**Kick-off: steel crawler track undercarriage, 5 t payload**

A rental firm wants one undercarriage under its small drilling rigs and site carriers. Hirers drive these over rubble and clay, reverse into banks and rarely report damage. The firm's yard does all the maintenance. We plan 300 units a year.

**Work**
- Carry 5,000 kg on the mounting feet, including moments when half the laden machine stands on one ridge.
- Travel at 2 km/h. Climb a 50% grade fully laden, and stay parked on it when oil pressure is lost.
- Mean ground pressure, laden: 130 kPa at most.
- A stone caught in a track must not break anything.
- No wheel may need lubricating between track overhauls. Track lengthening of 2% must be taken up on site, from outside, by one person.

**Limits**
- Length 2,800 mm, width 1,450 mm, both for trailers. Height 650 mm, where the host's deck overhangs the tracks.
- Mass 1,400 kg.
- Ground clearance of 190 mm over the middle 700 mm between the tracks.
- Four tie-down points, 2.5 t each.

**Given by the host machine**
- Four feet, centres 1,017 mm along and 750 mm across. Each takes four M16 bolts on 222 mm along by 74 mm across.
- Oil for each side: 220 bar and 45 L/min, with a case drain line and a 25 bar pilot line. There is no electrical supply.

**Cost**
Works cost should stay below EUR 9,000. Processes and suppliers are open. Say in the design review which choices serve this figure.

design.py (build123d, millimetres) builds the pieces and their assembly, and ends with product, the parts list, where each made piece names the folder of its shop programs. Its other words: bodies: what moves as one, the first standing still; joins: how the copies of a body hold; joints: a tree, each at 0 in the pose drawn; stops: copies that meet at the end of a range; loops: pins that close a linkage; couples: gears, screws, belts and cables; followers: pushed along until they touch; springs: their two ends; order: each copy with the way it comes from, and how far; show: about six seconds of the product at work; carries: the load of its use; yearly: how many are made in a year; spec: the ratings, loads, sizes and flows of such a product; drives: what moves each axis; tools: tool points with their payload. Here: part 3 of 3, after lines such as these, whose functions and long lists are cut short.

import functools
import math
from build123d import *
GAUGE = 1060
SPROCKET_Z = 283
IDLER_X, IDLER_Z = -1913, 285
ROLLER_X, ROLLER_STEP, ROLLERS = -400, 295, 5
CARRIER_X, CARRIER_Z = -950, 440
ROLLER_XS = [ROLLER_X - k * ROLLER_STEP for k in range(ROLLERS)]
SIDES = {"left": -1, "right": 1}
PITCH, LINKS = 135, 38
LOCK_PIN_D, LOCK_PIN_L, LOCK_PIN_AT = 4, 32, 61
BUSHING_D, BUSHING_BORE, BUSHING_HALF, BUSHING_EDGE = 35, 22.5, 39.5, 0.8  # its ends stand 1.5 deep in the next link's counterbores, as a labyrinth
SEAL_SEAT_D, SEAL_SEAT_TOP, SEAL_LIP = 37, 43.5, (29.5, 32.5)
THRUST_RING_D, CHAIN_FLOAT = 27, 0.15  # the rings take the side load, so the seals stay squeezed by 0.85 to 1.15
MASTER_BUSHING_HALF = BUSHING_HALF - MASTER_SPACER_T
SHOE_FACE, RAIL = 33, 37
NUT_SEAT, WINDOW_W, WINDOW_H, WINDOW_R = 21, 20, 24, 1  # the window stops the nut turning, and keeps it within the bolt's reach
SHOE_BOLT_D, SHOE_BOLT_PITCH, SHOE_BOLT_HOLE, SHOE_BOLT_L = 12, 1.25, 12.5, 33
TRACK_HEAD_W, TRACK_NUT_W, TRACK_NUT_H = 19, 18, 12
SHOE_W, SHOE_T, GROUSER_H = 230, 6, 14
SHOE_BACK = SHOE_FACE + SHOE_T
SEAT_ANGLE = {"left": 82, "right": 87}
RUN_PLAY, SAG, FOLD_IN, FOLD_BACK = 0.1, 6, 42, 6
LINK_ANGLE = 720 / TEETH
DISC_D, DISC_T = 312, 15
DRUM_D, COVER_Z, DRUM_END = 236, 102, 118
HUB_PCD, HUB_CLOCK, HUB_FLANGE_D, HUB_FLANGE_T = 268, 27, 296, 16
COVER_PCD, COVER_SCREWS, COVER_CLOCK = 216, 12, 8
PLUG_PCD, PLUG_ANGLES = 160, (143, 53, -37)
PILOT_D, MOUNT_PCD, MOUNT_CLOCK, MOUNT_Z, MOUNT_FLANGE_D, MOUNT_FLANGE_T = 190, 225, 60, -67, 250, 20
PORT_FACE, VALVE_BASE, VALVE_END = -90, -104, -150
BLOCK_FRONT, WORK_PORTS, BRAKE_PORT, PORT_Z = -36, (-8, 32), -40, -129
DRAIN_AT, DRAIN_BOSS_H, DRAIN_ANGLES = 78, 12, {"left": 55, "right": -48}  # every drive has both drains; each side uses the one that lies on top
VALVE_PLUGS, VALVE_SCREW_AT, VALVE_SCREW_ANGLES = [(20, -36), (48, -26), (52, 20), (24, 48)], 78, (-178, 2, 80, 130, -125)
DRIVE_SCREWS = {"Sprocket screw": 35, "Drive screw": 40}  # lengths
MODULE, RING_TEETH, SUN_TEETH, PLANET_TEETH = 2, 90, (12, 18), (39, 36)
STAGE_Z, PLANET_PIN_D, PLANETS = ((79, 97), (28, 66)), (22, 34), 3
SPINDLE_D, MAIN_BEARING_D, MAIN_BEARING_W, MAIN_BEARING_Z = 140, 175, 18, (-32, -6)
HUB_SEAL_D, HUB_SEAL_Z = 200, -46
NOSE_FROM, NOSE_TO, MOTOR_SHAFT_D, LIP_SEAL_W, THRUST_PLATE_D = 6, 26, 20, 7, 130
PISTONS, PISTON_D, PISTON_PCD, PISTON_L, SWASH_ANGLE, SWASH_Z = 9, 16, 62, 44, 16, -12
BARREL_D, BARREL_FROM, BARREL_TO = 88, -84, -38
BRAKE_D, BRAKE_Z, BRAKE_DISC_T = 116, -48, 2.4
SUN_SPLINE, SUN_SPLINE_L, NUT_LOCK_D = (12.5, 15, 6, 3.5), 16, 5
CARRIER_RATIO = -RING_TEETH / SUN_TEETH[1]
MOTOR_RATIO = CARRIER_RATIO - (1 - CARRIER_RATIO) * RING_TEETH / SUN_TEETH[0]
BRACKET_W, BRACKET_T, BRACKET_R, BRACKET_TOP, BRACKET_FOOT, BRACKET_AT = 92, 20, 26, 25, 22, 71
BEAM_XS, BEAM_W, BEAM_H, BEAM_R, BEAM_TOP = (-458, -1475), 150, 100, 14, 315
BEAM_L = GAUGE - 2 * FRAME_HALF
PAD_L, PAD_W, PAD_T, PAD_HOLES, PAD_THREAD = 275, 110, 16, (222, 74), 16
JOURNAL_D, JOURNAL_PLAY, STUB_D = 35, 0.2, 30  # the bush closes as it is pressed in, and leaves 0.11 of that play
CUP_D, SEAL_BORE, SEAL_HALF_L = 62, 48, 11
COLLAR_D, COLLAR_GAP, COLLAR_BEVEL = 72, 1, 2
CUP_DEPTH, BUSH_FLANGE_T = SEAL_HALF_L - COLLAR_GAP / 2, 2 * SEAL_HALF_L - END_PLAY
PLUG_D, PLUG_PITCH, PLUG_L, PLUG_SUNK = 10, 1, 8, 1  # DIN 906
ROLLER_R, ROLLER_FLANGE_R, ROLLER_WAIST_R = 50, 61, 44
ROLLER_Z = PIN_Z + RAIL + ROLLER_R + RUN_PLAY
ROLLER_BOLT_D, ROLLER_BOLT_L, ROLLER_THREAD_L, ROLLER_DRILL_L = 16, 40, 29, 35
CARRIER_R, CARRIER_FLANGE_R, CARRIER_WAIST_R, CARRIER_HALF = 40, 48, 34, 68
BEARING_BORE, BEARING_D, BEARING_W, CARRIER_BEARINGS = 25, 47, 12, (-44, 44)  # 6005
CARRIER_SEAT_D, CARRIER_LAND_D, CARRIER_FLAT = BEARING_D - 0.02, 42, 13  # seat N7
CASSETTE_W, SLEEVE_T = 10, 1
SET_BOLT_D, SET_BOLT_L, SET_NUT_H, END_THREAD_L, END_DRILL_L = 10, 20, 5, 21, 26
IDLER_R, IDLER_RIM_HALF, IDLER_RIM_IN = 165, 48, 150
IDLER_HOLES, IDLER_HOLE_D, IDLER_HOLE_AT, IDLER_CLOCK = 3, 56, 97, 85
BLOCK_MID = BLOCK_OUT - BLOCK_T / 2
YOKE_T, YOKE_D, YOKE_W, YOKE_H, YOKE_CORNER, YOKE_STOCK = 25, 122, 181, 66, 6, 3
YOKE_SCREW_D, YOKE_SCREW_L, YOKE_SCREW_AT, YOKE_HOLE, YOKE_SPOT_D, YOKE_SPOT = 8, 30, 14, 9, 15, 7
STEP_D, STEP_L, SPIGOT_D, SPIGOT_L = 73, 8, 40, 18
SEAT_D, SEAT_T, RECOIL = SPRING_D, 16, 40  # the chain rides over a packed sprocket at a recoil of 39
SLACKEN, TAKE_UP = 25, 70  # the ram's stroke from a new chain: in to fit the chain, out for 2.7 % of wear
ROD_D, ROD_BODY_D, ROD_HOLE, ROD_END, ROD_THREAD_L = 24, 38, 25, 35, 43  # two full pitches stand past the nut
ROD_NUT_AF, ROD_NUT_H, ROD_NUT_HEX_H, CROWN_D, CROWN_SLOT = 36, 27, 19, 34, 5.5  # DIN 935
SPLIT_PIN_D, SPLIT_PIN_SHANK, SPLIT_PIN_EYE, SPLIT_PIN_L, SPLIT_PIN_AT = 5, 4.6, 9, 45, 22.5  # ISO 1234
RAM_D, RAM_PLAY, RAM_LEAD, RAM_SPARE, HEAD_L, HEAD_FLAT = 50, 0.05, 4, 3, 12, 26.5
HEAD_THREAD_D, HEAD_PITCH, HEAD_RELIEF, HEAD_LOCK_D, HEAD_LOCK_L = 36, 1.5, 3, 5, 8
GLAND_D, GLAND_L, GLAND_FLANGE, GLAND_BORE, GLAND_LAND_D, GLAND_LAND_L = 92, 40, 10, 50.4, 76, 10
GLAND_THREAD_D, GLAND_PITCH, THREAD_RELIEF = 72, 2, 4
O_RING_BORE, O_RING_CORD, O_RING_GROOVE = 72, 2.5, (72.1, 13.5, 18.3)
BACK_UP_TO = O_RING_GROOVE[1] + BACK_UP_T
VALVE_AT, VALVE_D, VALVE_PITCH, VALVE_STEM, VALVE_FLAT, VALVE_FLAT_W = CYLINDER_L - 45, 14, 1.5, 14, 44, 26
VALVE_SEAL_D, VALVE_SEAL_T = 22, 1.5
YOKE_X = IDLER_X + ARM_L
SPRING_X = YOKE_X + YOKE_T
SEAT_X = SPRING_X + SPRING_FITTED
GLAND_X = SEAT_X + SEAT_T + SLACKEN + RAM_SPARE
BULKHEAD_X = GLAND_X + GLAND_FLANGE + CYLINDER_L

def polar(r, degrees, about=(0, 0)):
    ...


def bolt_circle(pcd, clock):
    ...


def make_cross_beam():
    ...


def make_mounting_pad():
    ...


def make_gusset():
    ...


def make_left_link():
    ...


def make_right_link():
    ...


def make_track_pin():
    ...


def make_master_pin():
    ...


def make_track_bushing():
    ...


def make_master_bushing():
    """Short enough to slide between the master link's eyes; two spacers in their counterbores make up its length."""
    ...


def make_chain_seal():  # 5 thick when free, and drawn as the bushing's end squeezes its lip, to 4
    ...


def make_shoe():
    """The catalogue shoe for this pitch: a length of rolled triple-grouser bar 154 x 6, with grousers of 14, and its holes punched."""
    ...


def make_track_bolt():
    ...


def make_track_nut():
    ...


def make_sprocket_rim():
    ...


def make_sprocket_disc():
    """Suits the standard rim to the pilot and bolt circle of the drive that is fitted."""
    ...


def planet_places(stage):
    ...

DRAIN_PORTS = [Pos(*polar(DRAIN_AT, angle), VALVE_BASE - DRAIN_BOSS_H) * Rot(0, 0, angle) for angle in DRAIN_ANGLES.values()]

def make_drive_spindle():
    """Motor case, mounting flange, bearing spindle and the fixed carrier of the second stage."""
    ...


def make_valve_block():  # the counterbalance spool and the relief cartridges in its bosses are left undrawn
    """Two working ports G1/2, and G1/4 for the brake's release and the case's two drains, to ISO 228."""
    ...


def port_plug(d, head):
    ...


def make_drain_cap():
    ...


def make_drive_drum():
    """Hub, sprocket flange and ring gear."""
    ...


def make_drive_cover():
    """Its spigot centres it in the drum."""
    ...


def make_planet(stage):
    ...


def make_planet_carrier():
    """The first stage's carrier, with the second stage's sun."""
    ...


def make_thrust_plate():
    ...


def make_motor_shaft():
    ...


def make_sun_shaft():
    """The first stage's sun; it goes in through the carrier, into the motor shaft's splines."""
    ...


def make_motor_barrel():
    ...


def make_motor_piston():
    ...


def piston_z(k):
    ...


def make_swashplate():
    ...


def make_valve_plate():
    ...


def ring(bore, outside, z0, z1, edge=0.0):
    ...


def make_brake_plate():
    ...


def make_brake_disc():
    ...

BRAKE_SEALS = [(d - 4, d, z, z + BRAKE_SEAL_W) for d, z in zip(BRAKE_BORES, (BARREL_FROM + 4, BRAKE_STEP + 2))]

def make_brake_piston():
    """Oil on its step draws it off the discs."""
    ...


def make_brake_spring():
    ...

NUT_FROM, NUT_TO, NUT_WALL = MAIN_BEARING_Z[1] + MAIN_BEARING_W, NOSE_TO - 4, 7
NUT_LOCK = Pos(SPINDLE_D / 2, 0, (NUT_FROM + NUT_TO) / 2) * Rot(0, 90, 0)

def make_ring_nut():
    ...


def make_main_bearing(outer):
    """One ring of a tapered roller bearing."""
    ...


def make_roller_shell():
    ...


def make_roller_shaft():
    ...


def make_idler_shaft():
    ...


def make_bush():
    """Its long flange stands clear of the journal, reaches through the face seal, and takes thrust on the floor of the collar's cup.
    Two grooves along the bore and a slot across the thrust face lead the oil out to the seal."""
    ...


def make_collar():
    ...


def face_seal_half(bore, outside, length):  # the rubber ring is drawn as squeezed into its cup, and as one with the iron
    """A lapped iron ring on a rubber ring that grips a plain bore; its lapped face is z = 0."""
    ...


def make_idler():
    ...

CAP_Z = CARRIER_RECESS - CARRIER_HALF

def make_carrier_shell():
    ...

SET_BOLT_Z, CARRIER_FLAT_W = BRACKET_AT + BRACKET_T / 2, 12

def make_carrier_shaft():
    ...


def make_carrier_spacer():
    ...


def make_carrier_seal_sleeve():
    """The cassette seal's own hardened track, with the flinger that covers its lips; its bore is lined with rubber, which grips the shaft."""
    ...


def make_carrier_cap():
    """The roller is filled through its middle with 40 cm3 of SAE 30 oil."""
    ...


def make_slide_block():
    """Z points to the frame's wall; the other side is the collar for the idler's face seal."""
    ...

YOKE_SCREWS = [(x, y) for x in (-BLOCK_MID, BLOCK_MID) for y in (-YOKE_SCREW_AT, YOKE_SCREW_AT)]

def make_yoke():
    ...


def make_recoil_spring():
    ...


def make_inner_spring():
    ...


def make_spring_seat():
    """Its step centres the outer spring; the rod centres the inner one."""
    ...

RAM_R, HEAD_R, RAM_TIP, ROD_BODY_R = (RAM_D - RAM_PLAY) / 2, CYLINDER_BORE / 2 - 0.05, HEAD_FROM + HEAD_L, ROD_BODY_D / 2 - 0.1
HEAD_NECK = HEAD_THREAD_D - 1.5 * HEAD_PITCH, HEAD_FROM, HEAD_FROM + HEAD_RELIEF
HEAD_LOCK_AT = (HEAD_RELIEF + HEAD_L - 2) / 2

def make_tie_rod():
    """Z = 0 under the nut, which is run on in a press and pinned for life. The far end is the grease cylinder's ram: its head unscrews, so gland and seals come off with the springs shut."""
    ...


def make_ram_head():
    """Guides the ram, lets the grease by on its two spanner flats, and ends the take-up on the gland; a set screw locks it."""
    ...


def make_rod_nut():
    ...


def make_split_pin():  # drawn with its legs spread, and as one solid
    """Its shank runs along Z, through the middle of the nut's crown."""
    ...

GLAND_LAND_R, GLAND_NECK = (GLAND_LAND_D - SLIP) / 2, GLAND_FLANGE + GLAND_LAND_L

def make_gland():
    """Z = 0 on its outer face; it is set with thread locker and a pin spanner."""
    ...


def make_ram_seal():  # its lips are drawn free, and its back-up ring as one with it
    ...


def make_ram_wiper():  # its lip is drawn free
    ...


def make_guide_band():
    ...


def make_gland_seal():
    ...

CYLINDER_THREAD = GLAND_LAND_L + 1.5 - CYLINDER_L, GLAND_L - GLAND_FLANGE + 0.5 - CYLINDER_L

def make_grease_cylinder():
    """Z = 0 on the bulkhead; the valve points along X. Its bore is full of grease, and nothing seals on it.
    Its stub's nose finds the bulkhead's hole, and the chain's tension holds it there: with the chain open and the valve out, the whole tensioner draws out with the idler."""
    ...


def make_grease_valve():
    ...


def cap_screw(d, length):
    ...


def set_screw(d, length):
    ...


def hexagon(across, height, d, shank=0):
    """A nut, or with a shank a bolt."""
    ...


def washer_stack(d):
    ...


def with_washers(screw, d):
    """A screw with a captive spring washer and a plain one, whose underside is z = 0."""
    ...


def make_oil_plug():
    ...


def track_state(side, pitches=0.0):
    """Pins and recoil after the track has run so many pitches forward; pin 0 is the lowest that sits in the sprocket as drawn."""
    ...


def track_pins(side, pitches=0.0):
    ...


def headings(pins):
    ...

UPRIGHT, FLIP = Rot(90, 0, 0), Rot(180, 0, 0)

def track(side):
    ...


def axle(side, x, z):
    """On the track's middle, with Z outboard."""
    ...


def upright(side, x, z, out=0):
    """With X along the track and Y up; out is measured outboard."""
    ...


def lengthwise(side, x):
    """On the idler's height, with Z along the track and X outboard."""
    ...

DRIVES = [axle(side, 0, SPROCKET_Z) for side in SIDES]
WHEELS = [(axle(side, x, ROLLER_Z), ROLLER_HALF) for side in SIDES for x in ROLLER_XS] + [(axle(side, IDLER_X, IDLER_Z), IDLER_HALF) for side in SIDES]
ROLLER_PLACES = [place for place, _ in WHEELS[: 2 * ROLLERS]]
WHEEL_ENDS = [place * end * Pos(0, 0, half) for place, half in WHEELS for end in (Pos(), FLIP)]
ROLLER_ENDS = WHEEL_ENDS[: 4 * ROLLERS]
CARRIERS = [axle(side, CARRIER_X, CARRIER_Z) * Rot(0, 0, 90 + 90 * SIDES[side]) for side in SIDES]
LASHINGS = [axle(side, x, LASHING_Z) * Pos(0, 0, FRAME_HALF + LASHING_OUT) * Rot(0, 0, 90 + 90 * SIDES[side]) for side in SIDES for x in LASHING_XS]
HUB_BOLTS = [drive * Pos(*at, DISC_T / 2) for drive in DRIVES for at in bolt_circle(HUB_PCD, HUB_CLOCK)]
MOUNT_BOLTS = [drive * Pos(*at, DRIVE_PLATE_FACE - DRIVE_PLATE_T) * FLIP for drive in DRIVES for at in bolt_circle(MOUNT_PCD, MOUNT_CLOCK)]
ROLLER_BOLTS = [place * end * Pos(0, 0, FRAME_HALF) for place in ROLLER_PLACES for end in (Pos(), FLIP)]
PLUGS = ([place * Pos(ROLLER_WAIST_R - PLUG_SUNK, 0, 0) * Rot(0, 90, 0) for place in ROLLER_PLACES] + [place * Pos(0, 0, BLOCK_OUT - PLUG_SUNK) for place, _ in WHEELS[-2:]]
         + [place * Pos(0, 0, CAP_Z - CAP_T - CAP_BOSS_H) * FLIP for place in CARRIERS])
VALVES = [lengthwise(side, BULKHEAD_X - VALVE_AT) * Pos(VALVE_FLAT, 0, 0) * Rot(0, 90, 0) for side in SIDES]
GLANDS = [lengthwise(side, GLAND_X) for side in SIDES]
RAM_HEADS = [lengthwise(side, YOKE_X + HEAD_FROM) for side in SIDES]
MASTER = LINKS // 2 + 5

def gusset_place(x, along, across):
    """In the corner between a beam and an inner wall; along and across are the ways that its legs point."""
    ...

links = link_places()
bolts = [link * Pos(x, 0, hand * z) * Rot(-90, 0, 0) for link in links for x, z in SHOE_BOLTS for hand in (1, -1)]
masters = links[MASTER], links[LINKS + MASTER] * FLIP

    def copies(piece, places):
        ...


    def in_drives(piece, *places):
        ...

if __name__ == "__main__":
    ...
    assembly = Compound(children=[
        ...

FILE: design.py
        *copies(make_cross_beam(), [Pos(x, 0, BEAM_TOP - BEAM_H / 2) for x in BEAM_XS]),  # Cross beam
        *copies(make_mounting_pad(), [Pos(x, way * (BEAM_L - PAD_W) / 2, BEAM_TOP) for way in SIDES.values() for x in BEAM_XS]),  # Mounting pad
        *copies(make_gusset(), [gusset_place(x, along, -way) for way in SIDES.values() for x in BEAM_XS for along in (1, -1)]),  # Gusset

        *in_drives(make_drive_spindle()),  # Drive spindle
        *in_drives(make_valve_block()),  # Valve block
        *in_drives(port_plug(21, 5), *[Pos(BLOCK_FRONT, y, PORT_Z) * Rot(0, -90, 0) for y in WORK_PORTS]),  # Port plug
        *in_drives(port_plug(13, 5), Pos(BLOCK_FRONT, BRAKE_PORT, PORT_Z) * Rot(0, -90, 0)),  # Pilot plug
        *copies(make_drain_cap(), [drive * port * FLIP for drive, port in zip(DRIVES, DRAIN_PORTS)]),  # Drain cap
        *copies(port_plug(13, 5), [drive * port * FLIP for drive, port in zip(DRIVES, DRAIN_PORTS[::-1])]),  # Drain plug
        *in_drives(cap_screw(12, 30), *[Pos(*polar(VALVE_SCREW_AT, a), VALVE_BASE) * FLIP for a in VALVE_SCREW_ANGLES]),  # Valve screw
        *in_drives(make_valve_plate()),  # Valve plate
        *in_drives(make_swashplate()),  # Swashplate
        *in_drives(make_motor_shaft()),  # Motor shaft
        *in_drives(make_sun_shaft()),  # Sun shaft
        *in_drives(make_motor_barrel()),  # Motor barrel
        *in_drives(make_motor_piston(), *[Pos(*polar(PISTON_PCD / 2, 360 * k / PISTONS), piston_z(k)) for k in range(PISTONS)]),  # Motor piston
        *in_drives(ring(MOTOR_SHAFT_D, 31, 0, 12), Pos(0, 0, PORT_FACE - 12), Pos(0, 0, NOSE_FROM)),  # Motor bearing inner
        *in_drives(ring(31.1, 42, 0, 12), Pos(0, 0, PORT_FACE - 12), Pos(0, 0, NOSE_FROM)),  # Motor bearing outer
        *in_drives(ring(MOTOR_SHAFT_D + 0.1, 42, NOSE_TO - LIP_SEAL_W, NOSE_TO)),  # Motor seal
        *in_drives(make_brake_plate(), *[Pos(0, 0, BRAKE_Z - k * BRAKE_DISC_T) for k in (0, 2, 4)]),  # Brake plate
        *in_drives(make_brake_disc(), *[Pos(0, 0, BRAKE_Z - k * BRAKE_DISC_T) for k in (1, 3)]),  # Brake disc
        *in_drives(make_brake_piston()),  # Brake piston
        *in_drives(ring(*BRAKE_SEALS[0])),  # Large brake seal
        *in_drives(ring(*BRAKE_SEALS[1])),  # Small brake seal
        *in_drives(make_brake_spring()),  # Brake spring
        *in_drives(make_main_bearing(False), *[Pos(0, 0, z) for z in MAIN_BEARING_Z]),  # Main bearing inner
        *in_drives(make_main_bearing(True), *[Pos(0, 0, z) for z in MAIN_BEARING_Z]),  # Main bearing outer
        *in_drives(make_ring_nut()),  # Ring nut
        *in_drives(ring(0, NUT_LOCK_D, 0, NUT_WALL), NUT_LOCK),  # Ring nut set screw
        *in_drives(face_seal_half(HUB_SEAL_D - 22, HUB_SEAL_D, 9), Pos(0, 0, HUB_SEAL_Z) * FLIP),  # Fixed hub seal
        *in_drives(face_seal_half(HUB_SEAL_D - 22, HUB_SEAL_D, 9), Pos(0, 0, HUB_SEAL_Z)),  # Turning hub seal
        *in_drives(make_planet(0), *[Pos(*at, 0) * Rot(0, 0, 360 * k / PLANETS) for k, at in enumerate(planet_places(0))]),  # First planet
        *in_drives(make_planet_carrier()),  # Planet carrier
        *in_drives(make_planet(1), *[Pos(*at, 0) for at in planet_places(1)]),  # Second planet
        *in_drives(make_drive_drum()),  # Drive drum
        *in_drives(make_thrust_plate()),  # Thrust plate
        *in_drives(make_drive_cover()),  # Drive cover
        *in_drives(cap_screw(8, 20), *[Pos(*polar(COVER_PCD / 2, COVER_CLOCK + 360 * k / COVER_SCREWS), DRUM_END - 8.5) for k in range(COVER_SCREWS)]),  # Cover screw
        *in_drives(port_plug(16, 4.5), *[Pos(*polar(PLUG_PCD / 2, a), DRUM_END - 5) for a in PLUG_ANGLES]),  # Gear oil plug
        *in_drives(make_sprocket_disc(), Pos(0, 0, -DISC_T / 2)),  # Sprocket disc
        *copies(make_sprocket_rim(), [upright(side, 0, SPROCKET_Z) * Rot(0, 0, SEAT_ANGLE[side]) for side in SIDES]),  # Sprocket rim
        *copies(with_washers(cap_screw(12, DRIVE_SCREWS["Sprocket screw"]), 12), HUB_BOLTS),  # Sprocket screw
        *copies(with_washers(cap_screw(12, DRIVE_SCREWS["Drive screw"]), 12), MOUNT_BOLTS),  # Drive screw

        *copies(make_roller_shell(), ROLLER_PLACES),  # Roller shell
        *copies(make_roller_shaft(), ROLLER_PLACES),  # Roller shaft
        *copies(make_idler(), [upright(side, IDLER_X, IDLER_Z) * Rot(0, 0, IDLER_CLOCK) for side in SIDES]),  # Idler
        *copies(make_idler_shaft(), [axle(side, IDLER_X, IDLER_Z) for side in SIDES]),  # Idler shaft
        *copies(make_bush(), [end * Pos(0, 0, -CUP_DEPTH) for end in WHEEL_ENDS]),  # Bush
        *copies(face_seal_half(SEAL_BORE, CUP_D, SEAL_HALF_L), [end * Pos(0, 0, COLLAR_GAP / 2) * FLIP for end in WHEEL_ENDS]),  # Turning seal half
        *copies(face_seal_half(SEAL_BORE, CUP_D, SEAL_HALF_L), [end * Pos(0, 0, COLLAR_GAP / 2) for end in WHEEL_ENDS]),  # Fixed seal half
        *copies(make_collar(), [end * Pos(0, 0, COLLAR_GAP) for end in ROLLER_ENDS]),  # Collar
        *copies(make_oil_plug(), PLUGS),  # Oil plug
        *copies(with_washers(hexagon(24, 10, ROLLER_BOLT_D, ROLLER_BOLT_L), ROLLER_BOLT_D), ROLLER_BOLTS),  # Roller bolt

        *copies(make_carrier_shell(), CARRIERS),  # Carrier shell
        *copies(make_carrier_shaft(), CARRIERS),  # Carrier shaft
        *copies(make_carrier_spacer(), CARRIERS),  # Carrier spacer
        *copies(ring(BEARING_BORE, 32, 0, BEARING_W), [place * Pos(0, 0, z) for place in CARRIERS for z in CARRIER_BEARINGS]),  # Carrier bearing inner
        *copies(ring(32.1, BEARING_D, 0, BEARING_W, 0.3), [place * Pos(0, 0, z) for place in CARRIERS for z in CARRIER_BEARINGS]),  # Carrier bearing outer
        *copies(ring(STUB_D + 2 * SLEEVE_T, BEARING_D, -CASSETTE_W, -SLEEVE_T, 0.5), [place * Pos(0, 0, CARRIER_HALF) for place in CARRIERS]),  # Carrier seal
        *copies(make_carrier_seal_sleeve(), [place * Pos(0, 0, CARRIER_HALF) for place in CARRIERS]),  # Carrier seal sleeve
        *copies(ring(10.5, 30, 0, 2.5), [place * Pos(0, 0, CARRIER_BEARINGS[0]) * FLIP for place in CARRIERS]),  # End washer

        *copies(hexagon(16, 6.4, SET_BOLT_D, SET_BOLT_L), [place * at for place in CARRIERS for at in (Pos(0, 0, CARRIER_BEARINGS[0] - 2.5) * FLIP, Pos(0, CARRIER_FLAT + SET_BOLT_L, SET_BOLT_Z) * Rot(-90, 0, 0))]),  # Carrier bolt
        *copies(hexagon(16, SET_NUT_H, SET_BOLT_D), [place * Pos(0, BRACKET_TOP, SET_BOLT_Z) * Rot(-90, 0, 0) for place in CARRIERS]),  # Set bolt nut
        *copies(make_carrier_cap(), [place * Pos(0, 0, CAP_Z) for place in CARRIERS]),  # Carrier cap

        *copies(make_slide_block(), [upright(side, IDLER_X, IDLER_Z, way * BLOCK_MID) * Rot(90 + 90 * way * SIDES[side], 0, 0) for side in SIDES for way in (1, -1)]),  # Slide block
        *copies(make_yoke(), [lengthwise(side, YOKE_X) for side in SIDES]),  # Yoke
        *copies(cap_screw(YOKE_SCREW_D, YOKE_SCREW_L), [lengthwise(side, YOKE_X) * Pos(*at, YOKE_T - YOKE_SPOT) for side in SIDES for at in YOKE_SCREWS]),  # Yoke screw
        *copies(make_recoil_spring(), [lengthwise(side, SPRING_X) for side in SIDES]),  # Recoil spring
        *copies(make_inner_spring(), [lengthwise(side, SPRING_X + STEP_L) for side in SIDES]),  # Inner spring
        *copies(make_spring_seat(), [lengthwise(side, SEAT_X) for side in SIDES]),  # Spring seat
        *copies(make_tie_rod(), [lengthwise(side, YOKE_X) for side in SIDES]),  # Tie rod
        *copies(make_rod_nut(), [lengthwise(side, YOKE_X) * FLIP for side in SIDES]),  # Rod nut
        *copies(make_split_pin(), [track(side) * Pos(YOKE_X - SPLIT_PIN_AT, 0, IDLER_Z) * Rot(0, 0, 90) for side in SIDES]),  # Split pin
        *copies(make_ram_head(), RAM_HEADS),  # Ram head
        *copies(set_screw(HEAD_LOCK_D, HEAD_LOCK_L), [place * Pos(0, HEAD_THREAD_D / 2 + HEAD_LOCK_L, HEAD_LOCK_AT) * Rot(-90, 0, 0) for place in RAM_HEADS]),  # Head set screw
        *copies(make_gland(), GLANDS),  # Gland
        *copies(make_ram_wiper(), GLANDS),  # Ram wiper
        *copies(make_ram_seal(), GLANDS),  # Ram seal
        *copies(make_guide_band(), GLANDS),  # Guide band
        *copies(ring(O_RING_GROOVE[0], GLAND_LAND_D, O_RING_GROOVE[1], BACK_UP_TO), GLANDS),  # Back-up ring
        *copies(make_gland_seal(), [place * Pos(0, 0, (BACK_UP_TO + O_RING_GROOVE[2]) / 2) for place in GLANDS]),  # Gland seal
        *copies(make_grease_cylinder(), [lengthwise(side, BULKHEAD_X) for side in SIDES]),  # Grease cylinder
        *copies(ring(VALVE_D, VALVE_SEAL_D, 0, VALVE_SEAL_T), VALVES),  # Valve seal
        *copies(make_grease_valve(), [place * Pos(0, 0, VALVE_SEAL_T) for place in VALVES]),  # Grease valve

        *copies(make_left_link(), links),  # Left link
        *copies(make_right_link(), links),  # Right link
        *copies(make_track_bushing(), [link * Pos(PITCH, 0, 0) for k, link in enumerate(links) if k % LINKS != MASTER - 1]),  # Track bushing
        *copies(make_master_bushing(), [link * Pos(PITCH, 0, 0) for link in links[MASTER - 1::LINKS]]),  # Master bushing
        *copies(ring(BUSHING_BORE, BUSHING_D, MASTER_BUSHING_HALF, BUSHING_HALF, 0.3), [link * end for link in links[MASTER::LINKS] for end in (Pos(), FLIP)]),  # Master spacer
        *copies(make_track_pin(), [link for k, link in enumerate(links) if k % LINKS != MASTER]),  # Track pin
        *copies(make_master_pin(), masters),  # Master pin
        *copies(ring(LOCK_PIN_D - 1.6, LOCK_PIN_D, -LOCK_PIN_L / 2, LOCK_PIN_L / 2, 0.3), [link * Pos(0, 0, -LOCK_PIN_AT) * Rot(0, 90, 0) for link in masters]),  # Lock pin
        *copies(make_chain_seal(), [link * end for link in links for end in (Pos(), FLIP)]),  # Chain seal
        *copies(ring(BUSHING_BORE, THRUST_RING_D, BUSHING_HALF + CHAIN_FLOAT, SEAL_SEAT_TOP), [link * end for link in links for end in (Pos(), FLIP)]),  # Thrust ring
        *copies(make_shoe(), links),  # Shoe
        *copies(make_track_bolt(), [bolt * Pos(0, 0, SHOE_BACK) for bolt in bolts]),  # Track bolt
        *copies(make_track_nut(), [bolt * Pos(0, 0, NUT_SEAT - TRACK_NUT_H) for bolt in bolts]),  # Track nut
    ])


# ======== how it is put together and how it moves

DRIVE = "hydraulic travel drive: piston motor 32 cm3, 220 bar, parking brake, planetary gearbox 50:1, two case drains, pilots and flange faces bare"
FACE_SEAL = "floating face seal 48 x 62 x 22, for plain bores"
CASSETTE = "cassette mud seal 30 x 47 x 10 with its own rubber-lined sleeve, NBR"
LASHING = "weld-on lashing ring 3 t, 88 long"
BLACK, RED, YELLOW, ZINC, ZINC_FLAKE = "#202226 paint", "#f0604e paint", "#e6c228 paint", "zinc steel", "zinc flake steel"
X, Y, Z = Vector(1, 0, 0), Vector(0, 1, 0), Vector(0, 0, 1)


def made(name, material, finish=BLACK, **more):
    return {name: {"folder": name.lower().replace(" ", "_"), "material": material, "finish": finish, **more}}


def bought(name, what, finish="steel", material="steel", **more):
    return {name: {"bought": what, "finish": finish, "material": material, **more}}


def thread(d, pitch, a, b, male=False):
    return {"male": male, "d": d, "pitch": pitch, "from": a, "to": b}


def of(piece, index, each=1):
    """The copies of a piece that belong to the side, wheel or link of that index."""
    return [f"{piece}-{index * each + k + 1}" for k in range(each)]


def one(piece, index):
    return f"{piece}-{index + 1}"


def put(copies, way=None, travel=0):
    step = {"put": [copies] if isinstance(copies, str) else copies}
    return {**step, "from": way, "travel": travel} if way else step


def hinge(name, on, moves, at, axis=-Y, **more):
    return {"name": name, "type": "hinge", "on": on, "moves": moves, "at": at, "axis": axis, **more}


S235, S355, C45, CRMO = "mild steel S235", "structural steel S355", "steel C45", "alloy steel 42CrMo4"
DRIVE_FIXED = {"Drive spindle": 1, "Valve block": 1, "Port plug": 2, "Pilot plug": 1, "Drain cap": 1, "Drain plug": 1, "Valve plate": 1, "Swashplate": 1, "Motor bearing outer": 2, "Motor seal": 1,
               "Brake plate": 3, "Brake piston": 1, "Large brake seal": 1, "Small brake seal": 1, "Brake spring": 1, "Main bearing inner": 2, "Ring nut": 1, "Ring nut set screw": 1,
               "Valve screw": len(VALVE_SCREW_ANGLES), "Fixed hub seal": 1}
DRIVE_ROTOR = {"Motor shaft": 1, "Sun shaft": 1, "Motor barrel": 1, "Motor bearing inner": 2, "Brake disc": 2}
DRIVE_HUB = {"Drive drum": 1, "Turning hub seal": 1, "Main bearing outer": 2, "Thrust plate": 1, "Drive cover": 1, "Cover screw": COVER_SCREWS, "Gear oil plug": len(PLUG_ANGLES)}
DRIVE_REST = {"Motor piston": PISTONS, "First planet": PLANETS, "Planet carrier": 1, "Second planet": PLANETS}
DRIVE_PARTS = DRIVE_FIXED | DRIVE_ROTOR | DRIVE_HUB | DRIVE_REST
PAINTED = ("Drive spindle", "Valve block", "Valve screw", "Port plug", "Pilot plug", "Drain plug", "Drive drum", "Drive cover", "Cover screw", "Gear oil plug")

pieces = {}
for entry in (
    *(made(f"{side} {wall} half", S355) for side in ("Left", "Right") for wall in ("outer", "inner")),  # their plate is the cold-forming grade S355MC
    *(made(name, S355) for name in ("Fork plate", "End plate", "Left drive plate", "Right drive plate", "Motor guard", "Rib", "Diaphragm", "Bulkhead", "Floor plate", "Guide rail", "Carrier bracket",
                                    "Lower drive gusset", "Upper drive gusset", "End web", "Roller seat", "Cross beam", "Mounting pad", "Gusset", "Slide block")),
    made("Sprocket disc", S355, YELLOW), made("Sprocket rim", CRMO), made("Idler", CRMO), made("Yoke", "ductile iron"),
    made("Roller shell", C45), made("Carrier shell", C45), made("Collar", C45), made("Carrier cap", C45), made("Spring seat", C45),
    made("Grease cylinder", C45, threads=[thread(GLAND_THREAD_D, GLAND_PITCH, *((0, 0, z) for z in CYLINDER_THREAD))]),
    made("Gland", C45, "blackened steel", threads=[thread(GLAND_THREAD_D, GLAND_PITCH, (0, 0, GLAND_L), (0, 0, GLAND_NECK + THREAD_RELIEF), True)]),
    made("Roller shaft", C45, "steel"), made("Idler shaft", CRMO, "steel"), made("Carrier shaft", C45), made("Carrier spacer", S235, "steel"), made("Bush", "phosphor bronze", "bronze"),
    made("Recoil spring", "spring steel"), made("Inner spring", "spring steel"),  # 60Si2CrA of 1765 MPa, coiled hot, peened and preset, their ends ground
    made("Tie rod", CRMO, "chrome", threads=[thread(ROD_D, 3, (0, 0, -ROD_END), (0, 0, ROD_THREAD_L - ROD_END), True), thread(HEAD_THREAD_D, HEAD_PITCH, (0, 0, RAM_TIP), (0, 0, HEAD_NECK[2]), True)]),
    made("Ram head", C45, "steel", threads=[thread(HEAD_THREAD_D, HEAD_PITCH, (0, 0, 0), (0, 0, HEAD_L))]),
    made("Left link", CRMO), made("Right link", CRMO),
    made("Track pin", CRMO, "blackened steel"), made("Master pin", CRMO, "blackened steel"),
    *(made(name, "case-hardening steel 16MnCr5", "blackened steel") for name in ("Track bushing", "Master bushing")),
    bought("Shoe", "triple-grouser track shoe, 230 wide, for 135 pitch: rolled 23MnB, 40 HRC, bare on its seat and under the bolts", "#3a3c40 paint"),
    *(bought(name, DRIVE, RED if name in PAINTED else "steel") for name in DRIVE_PARTS),
    bought("Lashing clip", LASHING, BLACK), bought("Lashing ring", LASHING, BLACK),
    bought("Turning seal half", FACE_SEAL, "dark grey steel", "cast iron"), bought("Fixed seal half", FACE_SEAL, "dark grey steel", "cast iron"),
    bought("Chain seal", "track link seal 28 x 37, 5 free and 4 fitted, polyurethane", "amber rubber", "TPU"),
    bought("Thrust ring", "track joint thrust ring 22.5 x 27 x 3.85, hardened and ground"), bought("Master spacer", "master joint spacer 22.5 x 35 x 2, hardened and ground"),
    bought("Track bolt", "track bolt M12 x 1.25 x 33, 12.9", "#4a4c50 paint", threads=[thread(SHOE_BOLT_D, SHOE_BOLT_PITCH, (0, 0, -SHOE_T), (0, 0, -SHOE_BOLT_L), True)]),
    bought("Track nut", "square track nut M12 x 1.25", "blackened steel", threads=[thread(SHOE_BOLT_D, SHOE_BOLT_PITCH, (0, 0, 0), (0, 0, TRACK_NUT_H))]),
    bought("Lock pin", "spring pin ISO 8752 4 x 32", "blackened steel", "spring steel"), bought("Split pin", "split pin ISO 1234 5 x 45", ZINC, set=True),
    bought("Carrier seal", CASSETTE, "black rubber", "rubber NBR"), bought("Carrier seal sleeve", CASSETTE), bought("End washer", "large washer ISO 7093 M10", ZINC),
    bought("Ram seal", "polyurethane U-cup rod seal 50 x 60 x 7.8 with acetal back-up ring, 700 bar", "blue rubber", "TPU"), bought("Ram wiper", "polyurethane rod wiper 50 x 58 x 5", "blue rubber", "TPU"),
    bought("Guide band", "split guide tape 9.7 x 1.5 for a rod of 50, PTFE and bronze", "brown plastic", "PTFE", flexible=True), bought("Valve seal", "bonded seal washer M14, steel and NBR", ZINC),
    bought("Back-up ring", "scarf-cut back-up ring 72.1 x 76 x 1.4, glass-filled PTFE", "grey plastic", "PTFE", flexible=True),
    bought("Rod nut", "castle nut DIN 935 M24, class 10", ZINC, threads=[thread(ROD_D, 3, (0, 0, 0), (0, 0, ROD_NUT_H))]),
    bought("Grease valve", "track adjuster grease valve M14 x 1.5", ZINC, threads=[thread(VALVE_D, VALVE_PITCH, (0, 0, 0), (0, 0, -VALVE_STEM), True)]),
    *(bought(name, f"socket screw M12 x {length}, 12.9, zinc flake to ISO 10683, with captive plain and spring washers and locking patch", ZINC_FLAKE, threads=[thread(12, 1.75, (0, 0, 0), (0, 0, washer_stack(12) - length), True)])
      for name, length in DRIVE_SCREWS.items()),
    bought("Roller bolt", "hexagon bolt M16 x 40, 10.9, with captive plain and spring washers and locking patch", ZINC,
           threads=[thread(ROLLER_BOLT_D, 2, (0, 0, 0), (0, 0, washer_stack(ROLLER_BOLT_D) - ROLLER_BOLT_L), True)]),
    bought("Oil plug", "taper plug DIN 906 M10 x 1, with sealant patch", "blackened steel", threads=[thread(PLUG_D, PLUG_PITCH, (0, 0, 0), (0, 0, -PLUG_L), True)]),
    {"Yoke screw": {"bought": "ISO4762 M8x30"},  # class 12.9; it and the carrier's end bolt are set with thread locker
     "Head set screw": {"bought": "ISO4026 M5x8"}, "Carrier bolt": {"bought": "ISO4017 M10x20", "finish": ZINC}, "Set bolt nut": {"bought": "ISO4035 M10", "finish": ZINC},
     "Gland seal": {"bought": "ORING 72x2.5", "material": "rubber NBR"},  # 90 Shore A; it stands still
     "Carrier bearing inner": {"bought": "BEARING 6005"}, "Carrier bearing outer": {"bought": "BEARING 6005"}},
):
    pieces |= entry
pieces["Drain cap"] |= {"finish": "black plastic", "material": "HDPE"}
for name in ("Motor seal", "Large brake seal", "Small brake seal"):
    pieces[name] |= {"finish": "black rubber", "material": "rubber NBR"}
pieces["Valve plate"] |= {"finish": "bronze"}
pieces["Drive spindle"]["threads"] = [thread(12, 1.75, (*at, MOUNT_Z), (*at, MOUNT_Z + MOUNT_FLANGE_T)) for at in bolt_circle(MOUNT_PCD, MOUNT_CLOCK)]
pieces["Drive drum"]["threads"] = [thread(12, 1.75, (*at, -DISC_T / 2), (*at, -DISC_T / 2 - HUB_FLANGE_T)) for at in bolt_circle(HUB_PCD, HUB_CLOCK)]
pieces["Drive drum"]["threads"] += [thread(8, 1.25, (*at, COVER_Z), (*at, COVER_Z - 18)) for k in range(COVER_SCREWS) for at in [polar(COVER_PCD / 2, COVER_CLOCK + 360 * k / COVER_SCREWS)]]
pieces["Drive spindle"]["threads"] += [thread(12, 1.75, (*at, PORT_FACE), (*at, PORT_FACE + 20)) for a in VALVE_SCREW_ANGLES for at in [polar(VALVE_SCREW_AT, a)]]
pieces["Drive spindle"]["threads"] += [thread(SPINDLE_D, 2, (0, 0, NUT_FROM - 3), (0, 0, NOSE_TO), True)]
pieces["Ring nut"]["threads"] = [thread(SPINDLE_D, 2, (0, 0, NUT_FROM), (0, 0, NUT_TO)), thread(NUT_LOCK_D, 0.8, NUT_LOCK.position, NUT_LOCK.position + X * NUT_WALL)]
pieces["Ring nut set screw"]["threads"] = [thread(NUT_LOCK_D, 0.8, (0, 0, NUT_WALL), (0, 0, 0), True)]
pieces["Drive cover"]["threads"] = [thread(16, 1.5, (*at, DRUM_END - 5), (*at, COVER_Z)) for a in PLUG_ANGLES for at in [polar(PLUG_PCD / 2, a)]]
pieces["Valve block"]["threads"] = [thread(d, pitch, (BLOCK_FRONT, y, PORT_Z), (BLOCK_FRONT + 14, y, PORT_Z)) for y, d, pitch in ((WORK_PORTS[0], 21, 1.81), (WORK_PORTS[1], 21, 1.81), (BRAKE_PORT, 13, 1.34))]
pieces["Valve block"]["threads"] += [thread(13, 1.34, port.position, port.position + Z * DRAIN_BOSS_H) for port in DRAIN_PORTS]
for name, d, pitch, length in (("Port plug", 21, 1.81, 10), ("Pilot plug", 13, 1.34, 10), ("Drain cap", 13, 1.34, 10), ("Drain plug", 13, 1.34, 10),
                               ("Gear oil plug", 16, 1.5, 10), ("Cover screw", 8, 1.25, 20), ("Valve screw", 12, 1.75, 30)):
    pieces[name]["threads"] = [thread(d, pitch, (0, 0, 0), (0, 0, -length), True)]

bodies = {"frame": []}
joins, joints, loops, couples, followers, stops, springs, drives = [], [], [], [], [], [], [], []
frames, gear, chains = [], [], []


def hub_steps(w, shell, shaft, collars, out):
    """Bushes, shaft, seals and collars go into the roller or idler w."""
    ways = (out, -out)
    joins.extend([a, b, "press"] for k in (0, 1) for a, b in ((of("Bush", w, 2)[k], shell), (collars[k], shaft)))
    return [put(shell), *(put(bush, way, 60) for bush, way in zip(of("Bush", w, 2), ways)), put(shaft, out, 200),
            *(put([a, b], way, 60) for a, b, way in zip(of("Turning seal half", w, 2), of("Fixed seal half", w, 2), ways)),
            *(put(collar, way, 80) for collar, way in zip(collars, ways))]


for i, (side, sign) in enumerate(SIDES.items()):
    out, middle = Y * sign, Y * (sign * GAUGE / 2)
    outer, inner, drive_plate = (f"{side.capitalize()} {piece}-1" for piece in ("outer half", "inner half", "drive plate"))

    # side frame, MAG welded; rails, diaphragms, end plate and webs go into the halves and onto the floor while these lie open
    # The halves are closed on gauge bars through the rollers' holes, which hold their width and place the rollers' seats.
    webs, roots, seats = of("End web", i, 2), [one("Lower drive gusset", i), one("Upper drive gusset", i)], of("Roller seat", i, 2 * ROLLERS)
    rails, ribs, diaphragms, clips, rings = of("Guide rail", i, 4), of("Rib", i, 2), of("Diaphragm", i, 4), of("Lashing clip", i, 2), of("Lashing ring", i, 2)
    fork, end, guard, bulkhead, floor, bracket = (one(p, i) for p in ("Fork plate", "End plate", "Motor guard", "Bulkhead", "Floor plate", "Carrier bracket"))
    seams = [*zip(rails, (outer, inner, floor, floor)), *zip(diaphragms, (outer, outer, inner, inner)), *((p, floor) for p in diaphragms), (outer, inner),
             *((p, half) for p in (fork, end, bulkhead, floor, *ribs) for half in (outer, inner)), (drive_plate, end), (guard, drive_plate), (guard, end), (bracket, outer), *((clip, outer) for clip in clips),
             *((web, p) for web in webs for p in (end, inner)), (webs[0], outer), *((root, p) for root in roots for p in (end, drive_plate)), *zip(seats, (outer, inner) * ROLLERS)]
    joins += [[a, b, "weld"] for a, b in seams]
    frames.append({"group": f"{side} frame", "steps": [
        put(inner), put(rails[1], -Z, 40), put([bulkhead, *ribs, *diaphragms[2:]], out, 220), put(end, X, 40), put(webs, out, 220),
        {"group": f"{side} outer wall", "steps": [put(outer), put(rails[0], -Z, 40), put(diaphragms[:2], -out, 120)]}, put(f"@{side} outer wall", out, 140),
        {"group": f"{side} floor", "steps": [put(floor), put(rails[2:], Z, 30)]}, put(f"@{side} floor", -Z, 160), put(seats, -Z, 110),
        put(fork, Z, 30), put(drive_plate, X, 40), put(guard, -out, 120), put(roots, out, 180), put(bracket, Z, 30),
        *(put([clip, ring_], out, 40) for clip, ring_ in zip(clips, rings))]})
    for k, ring_ in enumerate(rings):
        bodies[f"{side} ring {k + 1}"] = [ring_]
        joints.append(hinge(f"{side} ring {k + 1}", "frame", f"{side} ring {k + 1}", LASHINGS[2 * i + k].position, X, slack=True))

    # carrier roller
    shell, shaft, cap, seal, name = one("Carrier shell", i), one("Carrier shaft", i), one("Carrier cap", i), one("Carrier seal", i), f"{side} carrier roller"
    inners, outers, carrier_bolts = of("Carrier bearing inner", i, 2), of("Carrier bearing outer", i, 2), of("Carrier bolt", i, 2)
    sleeve, plug = one("Carrier seal sleeve", i), one("Oil plug", len(WHEELS) + i)
    bodies[name] = [shell, cap, plug, seal, *outers]
    joints.append(hinge(name, "frame", name, middle + (CARRIER_X, 0, CARRIER_Z)))
    joins += [[p, shell, "press"] for p in (cap, seal, *outers)] + [[p, shaft, "press"] for p in (*inners, sleeve)]
    gear += [{"group": name, "steps": [
        put(shell), put([inners[1], outers[1]], out, 40), put([seal, sleeve], out, 20), put(shaft, out, 130), put(one("Carrier spacer", i), -out, 130), put([inners[0], outers[0]], -out, 50),
        put(one("End washer", i), -out, 40), put(carrier_bolts[0], -out, 50), put(cap, -out, 20), put(plug, -out, 20)]}, put(f"@{name}", -out, 60),
             {"group": f"{side} set bolt", "steps": [put(carrier_bolts[1]), put(one("Set bolt nut", i), -Z, 25)]}, put(f"@{side} set bolt", Z, 30)]

    # idler, recoil spring and grease cylinder
    w, blocks, centre = 2 * ROLLERS + i, of("Slide block", i, 2), middle + (IDLER_X, 0, IDLER_Z)
    idler, shaft, yoke, spring, seat, rod, nut, gland, cylinder = (one(p, i) for p in ("Idler", "Idler shaft", "Yoke", "Recoil spring", "Spring seat", "Tie rod", "Rod nut", "Gland", "Grease cylinder"))
    inner_spring, split_pin, head, head_lock = (one(p, i) for p in ("Inner spring", "Split pin", "Ram head", "Head set screw"))
    bodies[f"{side} ram"] = [rod, seat, nut, split_pin, head, head_lock]
    bodies[f"{side} fork"] = [yoke, spring, inner_spring, shaft, one("Oil plug", w), *blocks, *of("Yoke screw", i, 4), *of("Fixed seal half", w, 2)]
    bodies[f"{side} idler"] = [idler, *of("Bush", w, 2), *of("Turning seal half", w, 2)]
    # Grease in the cylinder holds the adjuster. The new chain is tight at 0, and ends the ram's way out when the springs stand on their stop.
    # As the chain wears longer the idler follows it, for 70 in all, until the ram's head meets the gland.
    joints += [{"name": f"{side} adjuster", "type": "slide", "on": "frame", "moves": f"{side} ram", "at": middle + (GLAND_X, 0, IDLER_Z), "axis": X, "range": [-RECOIL, SLACKEN],
                "after": {f"{side} recoil": RECOIL}, "holds_by": "load"},
               {"name": f"{side} recoil", "type": "slide", "on": f"{side} ram", "moves": f"{side} fork", "at": middle + (YOKE_X, 0, IDLER_Z), "axis": X, "range": [0, RECOIL]},
               hinge(f"{side} idler", f"{side} fork", f"{side} idler", centre)]
    stops += [{"joint": f"{side} adjuster", "at": SLACKEN, "between": [rod, cylinder]},
              {"joint": f"{side} recoil", "at": 0, "between": [yoke, nut]}, {"joint": f"{side} recoil", "at": RECOIL, "between": [yoke, rod]}]
    springs += [{"copy": copy, "from": [f"{side} fork", middle + (SPRING_X + step, 0, IDLER_Z)], "to": [f"{side} ram", middle + (SEAT_X - step, 0, IDLER_Z)]} for copy, step in ((spring, 0), (inner_spring, STEP_L))]
    gear += [{"group": f"{side} gland", "steps": [put(gland), put(one("Guide band", i), X, 30), put(one("Ram seal", i), -X, 30), put(one("Ram wiper", i), -X, 30),
                                                 put(one("Back-up ring", i), X, 40), put(one("Gland seal", i), X, 40)]},
             {"group": f"{side} idler unit", "steps": [*hub_steps(w, idler, shaft, blocks, out), put(one("Oil plug", w), out, 40)]},
             {"group": f"{side} tensioner", "steps": [put(rod), put(seat, -X, 530), put(inner_spring, -X, 510), put(spring, -X, 510), put(yoke, -X, 90), put(nut, -X, 40), put(split_pin, Z, 60),
                                                     put(f"@{side} gland", X, 130), put(head, X, 20), put(head_lock, Z * sign, 20), put(cylinder, X, 150),
                                                     put(f"@{side} idler unit", -X, 50), put(of("Yoke screw", i, 4), X, 45)]}, put(f"@{side} tensioner", -X, 1150),
             put(one("Valve seal", i), out, 80), put(one("Grease valve", i), out, 80)]

    # bottom rollers
    for k, x in enumerate(ROLLER_XS):
        w, name = i * ROLLERS + k, f"{side} roller {k + 1}"
        bodies[name] = [one("Roller shell", w), one("Oil plug", w), *of("Bush", w, 2), *of("Turning seal half", w, 2)]
        joints.append(hinge(name, "frame", name, middle + (x, 0, ROLLER_Z)))
        gear += [{"group": name, "steps": [*hub_steps(w, one("Roller shell", w), one("Roller shaft", w), of("Collar", w, 2), out), put(one("Oil plug", w), X, 40)]}, put(f"@{name}", -Z, 130)]
    gear += [put(of("Roller bolt", i, 2 * ROLLERS)[k::2], way, 45) for k, way in enumerate((out, -out))]

    # travel drive and sprocket
    hub, rotor, carrier, centre = f"{side} sprocket", f"{side} motor", f"{side} planet carrier", middle + (0, 0, SPROCKET_Z)
    parts = lambda group: [c for p, n in group.items() for c in of(p, i, n)]
    drum, disc, rim, screws = one("Drive drum", i), one("Sprocket disc", i), one("Sprocket rim", i), of("Sprocket screw", i, 12)
    bodies[hub] = [*parts(DRIVE_HUB), disc, rim, *screws]
    bodies[rotor], bodies[carrier] = parts(DRIVE_ROTOR), [one("Planet carrier", i)]
    joints += [hinge(name, "frame", name, centre) for name in (hub, rotor, carrier)]
    geared = lambda name, drive, ratio, a, b: {"follows": name, "drive": drive, "ratio": ratio, "between": [a, b], "unit": True}
    ratios = (1 - CARRIER_RATIO) * RING_TEETH / PLANET_TEETH[0], RING_TEETH / PLANET_TEETH[1]
    for stage, (piece, on) in enumerate((("First planet", carrier), ("Second planet", "frame"))):
        for k, (planet, at) in enumerate(zip(of(piece, i, PLANETS), planet_places(stage))):
            name = f"{side} {piece.lower()} {k + 1}"
            bodies[name] = [planet]
            joints.append(hinge(name, on, name, (DRIVES[i] * Pos(*at, sum(STAGE_Z[stage]) / 2)).position))
            couples.append(geared(name, hub, ratios[stage], planet, drum))
    couples += [geared(carrier, f"{side} second planet 1", CARRIER_RATIO / ratios[1], one("Planet carrier", i), of("Second planet", i, PLANETS)[0]),
                geared(rotor, f"{side} first planet 1", MOTOR_RATIO / ratios[0], one("Sun shaft", i), of("First planet", i, PLANETS)[0])]
    spindle, block, motor_shaft = one("Drive spindle", i), one("Valve block", i), one("Motor shaft", i)
    fits = [*zip(of("Motor bearing outer", i, 2), (block, spindle)), *((c, motor_shaft) for c in of("Motor bearing inner", i, 2)), *((c, spindle) for c in of("Main bearing inner", i, 2)),
            *((c, drum) for c in of("Main bearing outer", i, 2)), (one("Thrust plate", i), one("Drive cover", i))]
    joins += [[a, b, "press"] for a, b in fits]
    for k, piston in enumerate(of("Motor piston", i, PISTONS)):
        name, stroke = f"{side} piston {k + 1}", PISTON_PCD / 2 * math.tan(math.radians(SWASH_ANGLE))
        mid_stroke = piston_z(0) + stroke - piston_z(k)
        bodies[name] = [piston]
        joints.append({"name": name, "type": "slide", "on": rotor, "moves": name, "at": (DRIVES[i] * Pos(*polar(PISTON_PCD / 2, 360 * k / PISTONS), BARREL_TO)).position, "axis": out,
                       "range": [mid_stroke - stroke, mid_stroke + stroke]})
        followers.append({"joint": name, "between": [piston, one("Swashplate", i)], "toward": 1})
    # 32 cm3 a turn and 50:1 give 5600 N m at 220 bar and 168 degrees a second at 45 L/min, before losses; the track runs at 2 km/h
    drives.append({"joint": hub, "by": [one("Drive spindle", i), one("Motor shaft", i)], "rated": 4700, "peak": 5200, "speed": 160, "brake": True})
    joins.append([disc, rim, "weld"])
    gear += [put(parts(DRIVE_PARTS), out, 120), put(of("Drive screw", i, 12), -out, 120),
             {"group": hub, "steps": [put(rim), put(disc, out, 40)]}, put(f"@{hub}", out, 150), put(screws, out, 140)]

    # chain: hinged link to link, and closed by the master pin
    pins = track_pins(side)
    link_name = lambda k: f"{side} link {k % LINKS + 1}"
    pin_of = lambda k: one("Master pin", i) if k == MASTER else one("Track pin", i * (LINKS - 1) + k - (k > MASTER))
    bushing_of = lambda k: one("Master bushing", i) if k == MASTER - 1 else one("Track bushing", i * (LINKS - 1) + k - (k >= MASTER))
    pin_at = lambda k: middle + (pins[k % LINKS][0], 0, pins[k % LINKS][1])
    ways = headings(pins)
    fold = lambda k: (ways[k - 1] - ways[k % LINKS] + 180) % 360 - 180
    pressing, bolting, spacers = [], [], of("Master spacer", i, 2)
    for k in (*range(MASTER, LINKS), *range(MASTER)):
        j, away, name = i * LINKS + k, Z.rotate(Axis.Y, -ways[k]), link_name(k)
        plates, seals, thrusts, shoe, shoe_bolts = (one("Left link", j), one("Right link", j)), of("Chain seal", j, 2), of("Thrust ring", j, 2), one("Shoe", j), of("Track bolt", j, 4)
        bodies[name] = [*plates, bushing_of(k), pin_of(k), *seals, *thrusts, shoe, *shoe_bolts, *of("Track nut", j, 4)] + [one("Lock pin", i), *spacers] * (k == MASTER)
        joins += [[p, link, "press"] for p in (bushing_of(k), pin_of(k)) for link in plates] + [[*pair, "press"] for pair in zip(seals, plates)]
        pressing += [put([bushing_of(k), *spacers])] if k == MASTER else [put(pin_of(k), Y, 130), put(bushing_of(k), away, 70)]
        pressing += [put(copies, way, 50) for way, seal, thrust, link in zip((-Y, Y), seals, thrusts, plates) for copies in ([seal, thrust], link)]
        bolting[:0] = [put(shoe, out, 250) if k == MASTER else put(shoe, away, 40), put(shoe_bolts, away, 45)]
    nuts = of("Track nut", i, 4 * LINKS)
    joins.append([one("Lock pin", i), pin_of(MASTER), "press"])
    # The chain is pressed together and shod off the chassis, lying flat, then wound round the wheels and closed. Its group is drawn as it lies when wound
    chains += [{"group": f"{side} chain", "steps": [*pressing, put(nuts[::2], -Y, 40), put(nuts[1::2], Y, 40), *bolting]}, put(f"@{side} chain") | {"in_place": "wound"},
               put(pin_of(MASTER), out, 140), put(one("Lock pin", i)) | {"path": [X.rotate(Axis.Y, -ways[MASTER]) * LOCK_PIN_L, out * -SHOE_W / 2]}]
    joints.append(hinge(link_name(-1), hub, link_name(-1), pin_at(0), limp=True, range=[-FOLD_IN, 0.5]))
    joints += [hinge(link_name(k), link_name(k - 1), link_name(k), pin_at(k), limp=True, range=[fold(k) - FOLD_IN, fold(k) + FOLD_BACK]) for k in range(MASTER)]
    joints += [hinge(link_name(k), link_name(k + 1), link_name(k), pin_at(k + 1), limp=True, range=[-fold(k + 1) - FOLD_BACK, FOLD_IN - fold(k + 1)]) for k in range(LINKS - 2, MASTER - 1, -1)]
    loops.append({"between": [link_name(MASTER - 1), link_name(MASTER)], "at": pin_at(MASTER), "axis": Y})

beams, pads, gussets = of("Cross beam", 0, 2), of("Mounting pad", 0, 4), of("Gusset", 0, 8)
walls = ["Left inner half-1", "Right inner half-1"]
joins += [[beam, wall, "weld"] for beam in beams for wall in walls]
joins += [[pad, p, "weld"] for k, pad in enumerate(pads) for p in (beams[k % 2], walls[k // 2])]
joins += [[gusset, p, "weld"] for k, gusset in enumerate(gussets) for p in (beams[k // 2 % 2], walls[k // 4])]
order = [*frames, put("@left frame"), put(beams, Y, 40), put("@right frame", Y, 60), put(gussets, Z, 120), put(pads, Z, 60), *gear, *chains]


def running(side, pitches):
    """The joints of one side after it has run so many pitches toward its idler."""
    turned = [(b - a + 180) % 360 - 180 for a, b in zip(headings(track_pins(side)), headings(track_pins(side, pitches)))]
    rolled = lambda radius: math.degrees(pitches * PITCH / radius)
    move = {f"{side} sprocket": pitches * LINK_ANGLE, f"{side} idler": rolled(IDLER_R + RAIL), f"{side} carrier roller": rolled(CARRIER_R), f"{side} link {LINKS}": turned[-1] - pitches * LINK_ANGLE}
    move |= {f"{side} recoil": track_state(side, pitches)[1]}
    move |= {f"{side} roller {k + 1}": rolled(ROLLER_R) for k in range(ROLLERS)}
    return move | {f"{side} link {k + 1}": turned[k] - turned[k - 1 if k < MASTER else k + 1] for k in range(LINKS - 1)}


RUNS = [(n, n) for n in range(1, 33)] + [(32 + n, 32 - n) for n in range(1, 17)]
show = [{"move": running("left", a / 16) | running("right", b / 16), "seconds": 0.125, "steady": True} for a, b in RUNS]

# Supply: the host's pump gives each drive 220 bar and 45 L/min through two G1/2 ports, with the upper G1/4 case drain, and 25 bar at a G1/4 port that lifts the brake.
# The two small hoses pass the slot in the end plate; the working hoses leave by the guard's open side, and the host clamps them.
# Loss of pressure sets the brakes, so the host's stop button stops and holds both tracks. The chassis has no electrics and leaves the works without hoses, its ports plugged.
product = {
    "name": "Steel crawler track undercarriage",
    "yearly": 300,
    "pieces": pieces, "bodies": bodies, "joins": joins, "joints": joints, "loops": loops, "couples": couples, "followers": followers, "stops": stops, "springs": springs,
    "drives": drives,
    "tools": [{"on": pads[0], "at": [sum(BEAM_XS) / 2, 0, BEAM_TOP + PAD_T], "payload_kg": 5000}],
    "carries": [{"on": pads, "newtons": 49000}],
    "order": order,
    "show": show,
    "spec": {
        "grams": 1240000,
        "loads": [
            {"joint": "left sprocket", "newton_metres": 4700},
            {"on": "Idler-1", "newtons": 45000, "way": X, "at": [IDLER_X - IDLER_R, -GAUGE / 2, IDLER_Z]},  # both runs of the chain at stall, in reverse
            {"on": "Roller shell-3", "newtons": 30000, "way": Z, "at": [ROLLER_XS[2], -GAUGE / 2, ROLLER_Z - ROLLER_R]},  # half of the laden machine, on a ridge
            {"in": "Grease cylinder-1", "bar": 370},  # the springs give 325 on their stop
        ],
    },
}
